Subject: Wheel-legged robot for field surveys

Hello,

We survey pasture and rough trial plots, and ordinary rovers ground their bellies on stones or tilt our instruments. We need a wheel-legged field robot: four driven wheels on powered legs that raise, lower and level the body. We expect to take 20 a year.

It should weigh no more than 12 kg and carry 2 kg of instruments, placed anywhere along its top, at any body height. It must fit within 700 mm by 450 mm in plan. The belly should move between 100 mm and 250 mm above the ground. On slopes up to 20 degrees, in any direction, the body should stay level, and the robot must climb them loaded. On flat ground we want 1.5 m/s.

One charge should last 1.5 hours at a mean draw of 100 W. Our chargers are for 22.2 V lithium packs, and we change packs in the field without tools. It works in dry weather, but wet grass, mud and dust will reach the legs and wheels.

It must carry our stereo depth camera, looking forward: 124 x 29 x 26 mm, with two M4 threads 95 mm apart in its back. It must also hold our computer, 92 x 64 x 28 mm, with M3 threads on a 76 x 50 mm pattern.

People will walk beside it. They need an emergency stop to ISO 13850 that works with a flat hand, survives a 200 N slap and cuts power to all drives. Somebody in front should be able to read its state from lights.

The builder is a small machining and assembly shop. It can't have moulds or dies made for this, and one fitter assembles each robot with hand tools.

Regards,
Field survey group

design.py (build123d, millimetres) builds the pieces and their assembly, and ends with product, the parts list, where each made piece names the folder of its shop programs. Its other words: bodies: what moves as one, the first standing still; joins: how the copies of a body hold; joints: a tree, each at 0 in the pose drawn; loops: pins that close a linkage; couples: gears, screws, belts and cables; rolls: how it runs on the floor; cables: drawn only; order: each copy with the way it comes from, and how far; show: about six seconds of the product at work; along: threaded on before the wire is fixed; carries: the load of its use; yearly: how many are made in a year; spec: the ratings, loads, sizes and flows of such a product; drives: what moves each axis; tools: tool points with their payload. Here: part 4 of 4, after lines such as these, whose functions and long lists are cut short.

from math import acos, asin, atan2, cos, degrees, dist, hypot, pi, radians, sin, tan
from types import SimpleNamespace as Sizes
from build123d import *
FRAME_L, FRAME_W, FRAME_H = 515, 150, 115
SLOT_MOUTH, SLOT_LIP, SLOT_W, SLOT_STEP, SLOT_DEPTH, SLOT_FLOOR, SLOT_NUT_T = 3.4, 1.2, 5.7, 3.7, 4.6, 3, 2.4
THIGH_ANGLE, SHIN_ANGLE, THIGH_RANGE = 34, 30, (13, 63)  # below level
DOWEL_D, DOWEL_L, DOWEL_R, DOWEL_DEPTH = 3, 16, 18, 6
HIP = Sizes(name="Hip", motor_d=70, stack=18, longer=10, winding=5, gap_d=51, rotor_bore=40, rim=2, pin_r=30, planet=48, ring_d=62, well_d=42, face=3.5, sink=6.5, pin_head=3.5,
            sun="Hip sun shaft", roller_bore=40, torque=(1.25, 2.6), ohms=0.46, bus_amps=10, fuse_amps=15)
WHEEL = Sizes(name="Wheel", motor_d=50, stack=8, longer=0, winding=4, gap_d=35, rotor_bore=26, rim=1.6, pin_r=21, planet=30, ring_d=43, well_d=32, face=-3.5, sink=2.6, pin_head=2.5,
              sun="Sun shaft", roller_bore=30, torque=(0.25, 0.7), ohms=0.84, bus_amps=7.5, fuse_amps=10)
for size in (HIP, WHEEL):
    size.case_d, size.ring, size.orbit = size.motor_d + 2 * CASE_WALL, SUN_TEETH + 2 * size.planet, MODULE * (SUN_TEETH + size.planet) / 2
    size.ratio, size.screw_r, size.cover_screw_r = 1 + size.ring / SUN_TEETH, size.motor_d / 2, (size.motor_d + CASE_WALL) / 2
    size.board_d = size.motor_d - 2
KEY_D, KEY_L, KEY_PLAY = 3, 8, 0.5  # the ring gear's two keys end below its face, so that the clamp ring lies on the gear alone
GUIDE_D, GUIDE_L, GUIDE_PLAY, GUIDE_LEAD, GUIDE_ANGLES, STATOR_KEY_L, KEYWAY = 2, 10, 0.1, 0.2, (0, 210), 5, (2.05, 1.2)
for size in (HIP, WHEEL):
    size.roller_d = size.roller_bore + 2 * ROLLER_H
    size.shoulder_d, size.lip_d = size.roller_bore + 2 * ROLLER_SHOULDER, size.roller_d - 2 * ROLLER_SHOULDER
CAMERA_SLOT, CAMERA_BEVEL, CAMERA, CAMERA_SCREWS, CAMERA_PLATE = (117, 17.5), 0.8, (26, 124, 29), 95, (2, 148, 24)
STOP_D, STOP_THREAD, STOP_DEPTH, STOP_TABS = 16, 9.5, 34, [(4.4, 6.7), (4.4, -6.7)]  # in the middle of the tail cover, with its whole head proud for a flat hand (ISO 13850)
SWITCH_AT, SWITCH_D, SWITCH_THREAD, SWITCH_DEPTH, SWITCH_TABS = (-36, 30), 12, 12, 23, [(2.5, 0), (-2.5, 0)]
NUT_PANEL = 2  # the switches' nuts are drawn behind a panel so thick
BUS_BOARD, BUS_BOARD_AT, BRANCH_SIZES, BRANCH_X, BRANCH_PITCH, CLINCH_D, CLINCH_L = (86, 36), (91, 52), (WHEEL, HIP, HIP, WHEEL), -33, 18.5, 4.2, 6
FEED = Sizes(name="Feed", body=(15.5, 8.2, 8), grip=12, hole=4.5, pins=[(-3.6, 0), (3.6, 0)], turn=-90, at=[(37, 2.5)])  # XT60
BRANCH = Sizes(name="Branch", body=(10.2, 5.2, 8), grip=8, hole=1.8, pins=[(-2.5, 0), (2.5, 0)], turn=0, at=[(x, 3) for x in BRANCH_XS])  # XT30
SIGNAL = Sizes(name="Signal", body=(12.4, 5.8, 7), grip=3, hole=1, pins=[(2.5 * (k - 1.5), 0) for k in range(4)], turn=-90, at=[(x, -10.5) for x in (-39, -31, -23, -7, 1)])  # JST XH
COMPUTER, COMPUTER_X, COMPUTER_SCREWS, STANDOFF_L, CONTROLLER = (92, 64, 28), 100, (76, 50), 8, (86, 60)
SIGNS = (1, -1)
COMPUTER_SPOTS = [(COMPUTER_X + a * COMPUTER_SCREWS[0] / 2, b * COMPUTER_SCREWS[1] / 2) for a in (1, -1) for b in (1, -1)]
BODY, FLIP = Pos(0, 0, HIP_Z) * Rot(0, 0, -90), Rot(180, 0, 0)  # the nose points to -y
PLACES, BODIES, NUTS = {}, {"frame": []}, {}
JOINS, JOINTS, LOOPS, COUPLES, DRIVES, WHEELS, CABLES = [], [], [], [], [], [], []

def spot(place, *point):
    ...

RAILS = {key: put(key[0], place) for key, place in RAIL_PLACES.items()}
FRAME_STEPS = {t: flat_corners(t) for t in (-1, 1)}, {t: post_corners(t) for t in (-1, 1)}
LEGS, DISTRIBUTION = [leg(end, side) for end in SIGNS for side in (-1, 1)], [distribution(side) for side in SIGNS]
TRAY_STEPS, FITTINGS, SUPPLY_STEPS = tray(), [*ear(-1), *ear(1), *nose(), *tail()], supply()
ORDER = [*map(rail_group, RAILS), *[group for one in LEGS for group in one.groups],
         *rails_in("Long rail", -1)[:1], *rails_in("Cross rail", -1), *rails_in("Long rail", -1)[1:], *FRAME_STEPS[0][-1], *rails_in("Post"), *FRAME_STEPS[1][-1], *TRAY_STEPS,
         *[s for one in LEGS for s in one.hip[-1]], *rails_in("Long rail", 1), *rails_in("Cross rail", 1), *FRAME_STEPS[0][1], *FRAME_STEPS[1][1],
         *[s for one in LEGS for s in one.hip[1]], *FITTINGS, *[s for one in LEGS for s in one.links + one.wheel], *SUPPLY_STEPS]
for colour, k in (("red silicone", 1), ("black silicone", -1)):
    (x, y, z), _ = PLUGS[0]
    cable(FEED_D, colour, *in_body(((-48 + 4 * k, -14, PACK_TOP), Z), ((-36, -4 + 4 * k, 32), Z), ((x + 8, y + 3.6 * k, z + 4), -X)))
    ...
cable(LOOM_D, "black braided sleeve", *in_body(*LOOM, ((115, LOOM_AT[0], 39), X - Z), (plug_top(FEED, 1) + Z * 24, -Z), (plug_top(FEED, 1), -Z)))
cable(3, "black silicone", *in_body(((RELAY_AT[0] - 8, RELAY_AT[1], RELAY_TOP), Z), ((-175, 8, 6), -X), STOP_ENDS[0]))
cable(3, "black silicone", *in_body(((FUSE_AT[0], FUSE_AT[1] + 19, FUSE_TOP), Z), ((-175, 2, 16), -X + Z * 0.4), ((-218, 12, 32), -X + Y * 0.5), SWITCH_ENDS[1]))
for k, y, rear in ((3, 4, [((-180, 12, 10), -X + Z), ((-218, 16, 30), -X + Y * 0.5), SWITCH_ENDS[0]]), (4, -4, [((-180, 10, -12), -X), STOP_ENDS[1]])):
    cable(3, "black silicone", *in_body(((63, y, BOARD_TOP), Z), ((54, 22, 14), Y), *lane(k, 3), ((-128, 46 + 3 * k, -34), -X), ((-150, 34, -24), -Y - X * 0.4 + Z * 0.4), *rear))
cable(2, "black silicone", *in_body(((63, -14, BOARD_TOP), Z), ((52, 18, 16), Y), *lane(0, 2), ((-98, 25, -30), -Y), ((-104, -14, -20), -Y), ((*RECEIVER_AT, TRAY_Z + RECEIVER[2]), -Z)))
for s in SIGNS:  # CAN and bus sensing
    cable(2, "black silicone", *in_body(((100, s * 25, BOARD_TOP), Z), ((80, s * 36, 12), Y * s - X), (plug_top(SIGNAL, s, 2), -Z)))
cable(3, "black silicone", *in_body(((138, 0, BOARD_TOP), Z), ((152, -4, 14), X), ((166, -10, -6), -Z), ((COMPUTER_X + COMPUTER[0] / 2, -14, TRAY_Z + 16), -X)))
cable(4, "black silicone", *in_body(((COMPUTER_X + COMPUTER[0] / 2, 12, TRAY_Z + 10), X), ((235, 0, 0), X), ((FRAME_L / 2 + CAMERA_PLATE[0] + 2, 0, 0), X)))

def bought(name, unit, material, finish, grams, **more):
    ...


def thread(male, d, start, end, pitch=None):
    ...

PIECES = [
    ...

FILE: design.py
    *[bought(name, f"hardened dowel pin {d} m6 x {length}, steel, ISO 8734", "hardened steel, 60 HRC", "ground steel", round(0.00615 * d * d * length, 2)) for name, d, length in
      (("Ring key", KEY_D, KEY_L), ("Thigh dowel", DOWEL_D, DOWEL_L), ("Stator key", GUIDE_D, STATOR_KEY_L), ("Cover dowel", GUIDE_D, GUIDE_L))],
    *[{name: {"bought": f"{'ISO4762' if name[0] == 'C' else 'ISO7380'} {name.split()[-1]}", "finish": "stainless steel"}} for name in PLACES if name.startswith(("Cap screw", "Button screw"))],
    *[{name: {"bought": unit}} for name, unit in (("Wheel washer", "ISO7089 M6"), ("Wheel nut", "ISO7040 M6"), ("Nut M3", "ISO4032 M3"), ("Tab washer", "ISO7089 M3"), ("Board standoff", f"STANDOFF M3x{CLINCH_L}"))],
    bought("Slot nut", "square nut M3, 5.5 x 2.4, for 15 series slotted profile", "stainless steel", "stainless steel", 0.45, threads=[thread(False, 3, (0, 0, 0), (0, 0, -SLOT_NUT_T))]),
    bought("Corner bracket", "corner bracket for 15 series slotted profile, die-cast", "aluminium", "polished aluminium", 3.2),
    bought("Standoff", "male-female hexagon standoff M3 x 8 + 6, 5.5 across flats, brass", "brass", "brass", 1.78, threads=[thread(True, 3, (0, 0, -0.75), (0, 0, -6)), thread(False, 3, (0, 0, STANDOFF_L), (0, 0, STANDOFF_L - 6))]),
    *[bought(name, "model-car wheel 1/5, six spokes, 24 mm hexagon, with block tyre 166 x 66 and foam insert", material, finish, grams)
      for name, material, finish, grams in (("Rim", "PA6", "#0c0c0e glossy plastic", 110), ("Tyre", "rubber NR", "#2c2d2d rubber", 240), ("Tyre insert", "foam", "grey foam", 18))],
    bought("Camera", "stereo depth camera, 124 mm, USB 5 V 3.5 W", "aluminium", "#08080a glossy plastic", 112, threads=[thread(False, 4, (0, s * CAMERA_SCREWS / 2, 0), (7, s * CAMERA_SCREWS / 2, 0)) for s in SIGNS]),
    bought("Camera lens", "stereo depth camera, 124 mm, USB 5 V 3.5 W", "glass", "#4a4d58 glossy plastic", 0.2),
    bought("Computer", "single-board computer in finned case, 5 V 10 W", "aluminium", "#34353a paint", 260,
           threads=[thread(False, 3, (x - COMPUTER_X, y, z), (x - COMPUTER_X, y, z + 8 - 16 * (z > 0))) for x, y in COMPUTER_SPOTS for z in (0, COMPUTER[2])]),
    bought("Battery", "lithium polymer battery pack 6S, 22.2 V, 4 Ah, 25C, with protection and balancing board and thermistor", "lithium cells in a hard case", "#121214 glossy plastic", 600),
    bought("Drive socket", "XT30 (2+2) right-angle board socket, 15 A and CAN pair", "brass contacts in nylon", "black plastic", 1.6), bought("Drive plug", "XT30 (2+2) cable plug, 15 A and CAN pair", "PA6", "black plastic", 1.5),
    *[bought(f"{size.name} fuse", f"mini blade fuse {size.fuse_amps} A, 32 V", "zinc blades in nylon", "black plastic", 0.5) for size in (HIP, WHEEL)],
    bought("Fuse socket", "board socket for a mini blade fuse, 20 A", "brass contacts in nylon", "black plastic", 1.3),
    *[bought(f"{kind.name} {part}", f"{series} {form}, {rating}", "brass contacts in nylon", finish, weight) for kind, series, rating, finish, grams in
      ((FEED, "XT60", "60 A", "black plastic", (3.6, 3.4)), (BRANCH, "XT30", "15 A", "black plastic", (1, 0.9)), (SIGNAL, "JST XH", "4 poles, 3 A", "white plastic", (0.4, 0.3)))
      for part, form, weight in zip(("socket", "plug"), ("upright board socket", "cable plug"), grams)],
    bought("Anti-slip pad", "self-adhesive silicone pad 54 x 86 x 2", "silicone", "black rubber", 10),
    bought("Battery strap", "hook-and-loop battery strap 16 x 300", "webbing", "black fabric", 5, flexible=True),
    bought("Relay", "power relay, coil 24 V 1.8 W, contacts 80 A", "PBT-GF30", "black plastic", 45), bought("Fuse holder", "fuse block with blade fuses 2 x 40 A, 7.5 A and 2 A, and minus bar", "PA6", "black plastic", 42),
    bought("Receiver", "radio control receiver 2.4 GHz, 5 V", "ABS", "black plastic", 9), bought("Power plug", "XT60 plug and socket, 60 A", "PA6", "#f0cf30 plastic", 7),
    *[bought(f"Stop button{part}", "emergency stop button 16 mm, 30 mm head, twist release, 1 NC", "pa6", finish, grams, threads=threads) for part, finish, grams, threads in
      (("", "black plastic", 5, [thread(True, STOP_D, (0, 0, -STOP_THREAD), (0, 0, -0.5), 1)]), (" head", "red plastic", 6, []), (" contacts", "grey plastic", 5, []),
       (" nut", "grey plastic", 1.5, [thread(False, STOP_D, (0, 0, -NUT_PANEL - 3.9), (0, 0, -NUT_PANEL), 1)]))],
    *[bought(f"Main switch{part}", "panel push button 12 mm, latching, flush, 2 A", material, finish, grams, threads=threads) for part, material, finish, grams, threads in
      (("", "stainless steel 304", "stainless steel", 5, [thread(True, SWITCH_D, (0, 0, 0), (0, 0, -SWITCH_THREAD), 0.75)]), (" button", "stainless steel 304", "stainless steel", 0.8, []),
       (" nut", "nickel brass", "nickel", 1.1, [thread(False, SWITCH_D, (0, 0, -NUT_PANEL), (0, 0, -NUT_PANEL - 3), 0.75)]))],
    *[bought(name, "cable tie 2.5 x 100, nylon, 80 N", "pa66", "black plastic", 0.3, flexible=True) for name in ("Rail tie", "Loom tie", "Rocker tie", "Shin tie")],
]
HIPS = [f"{end} {side} hip" for end in ("front", "rear") for side in ("right", "left")]


def lifted(one):
    """One wheel drawn up, as over a stone."""
    return {hip: (THIGH_RANGE[0] + 1 - THIGH_ANGLE) * (hip == one) for hip in HIPS}


product = {
    "name": "Wheel-legged field robot",
    "yearly": 20,
    "pieces": {name: entry for piece in PIECES for name, entry in piece.items()},
    "bodies": BODIES, "joins": JOINS, "joints": JOINTS, "loops": LOOPS, "couples": COUPLES, "drives": DRIVES,
    "rolls": {"along": [0, -1, 0], "wheels": WHEELS},
    "tools": [{"on": RAILS["Long rail", 1, 1], "at": spot(BODY, 0, 0, FRAME_H / 2), "payload_kg": 2}],
    "carries": [{"on": [RAILS["Long rail", s, 1] for s in SIGNS], "newtons": 20}],
    "cables": CABLES,
    "order": ORDER,
    "show": [{"move": {"roll": 150}, "seconds": 0.8}, *[{"move": {"roll": 250 + 100 * k, **lifted(hip)}, "seconds": 0.8} for k, hip in enumerate(HIPS)],
             {"move": {"roll": 650, **lifted(None)}, "seconds": 0.8}, {"light": True, "seconds": 0.4}, {"move": {"roll": 0}, "seconds": 1.4}],
    "spec": {"grams": 12000, "volts": 22.2, "watts": 100, "run_hours": 1.5,
             "loads": [{"joint": HIPS[0], "newton_metres": DRIVES[0]["peak"]}, {"on": "Stop button-1", "newtons": 200, "way": [0, -1, 0]}]},
}
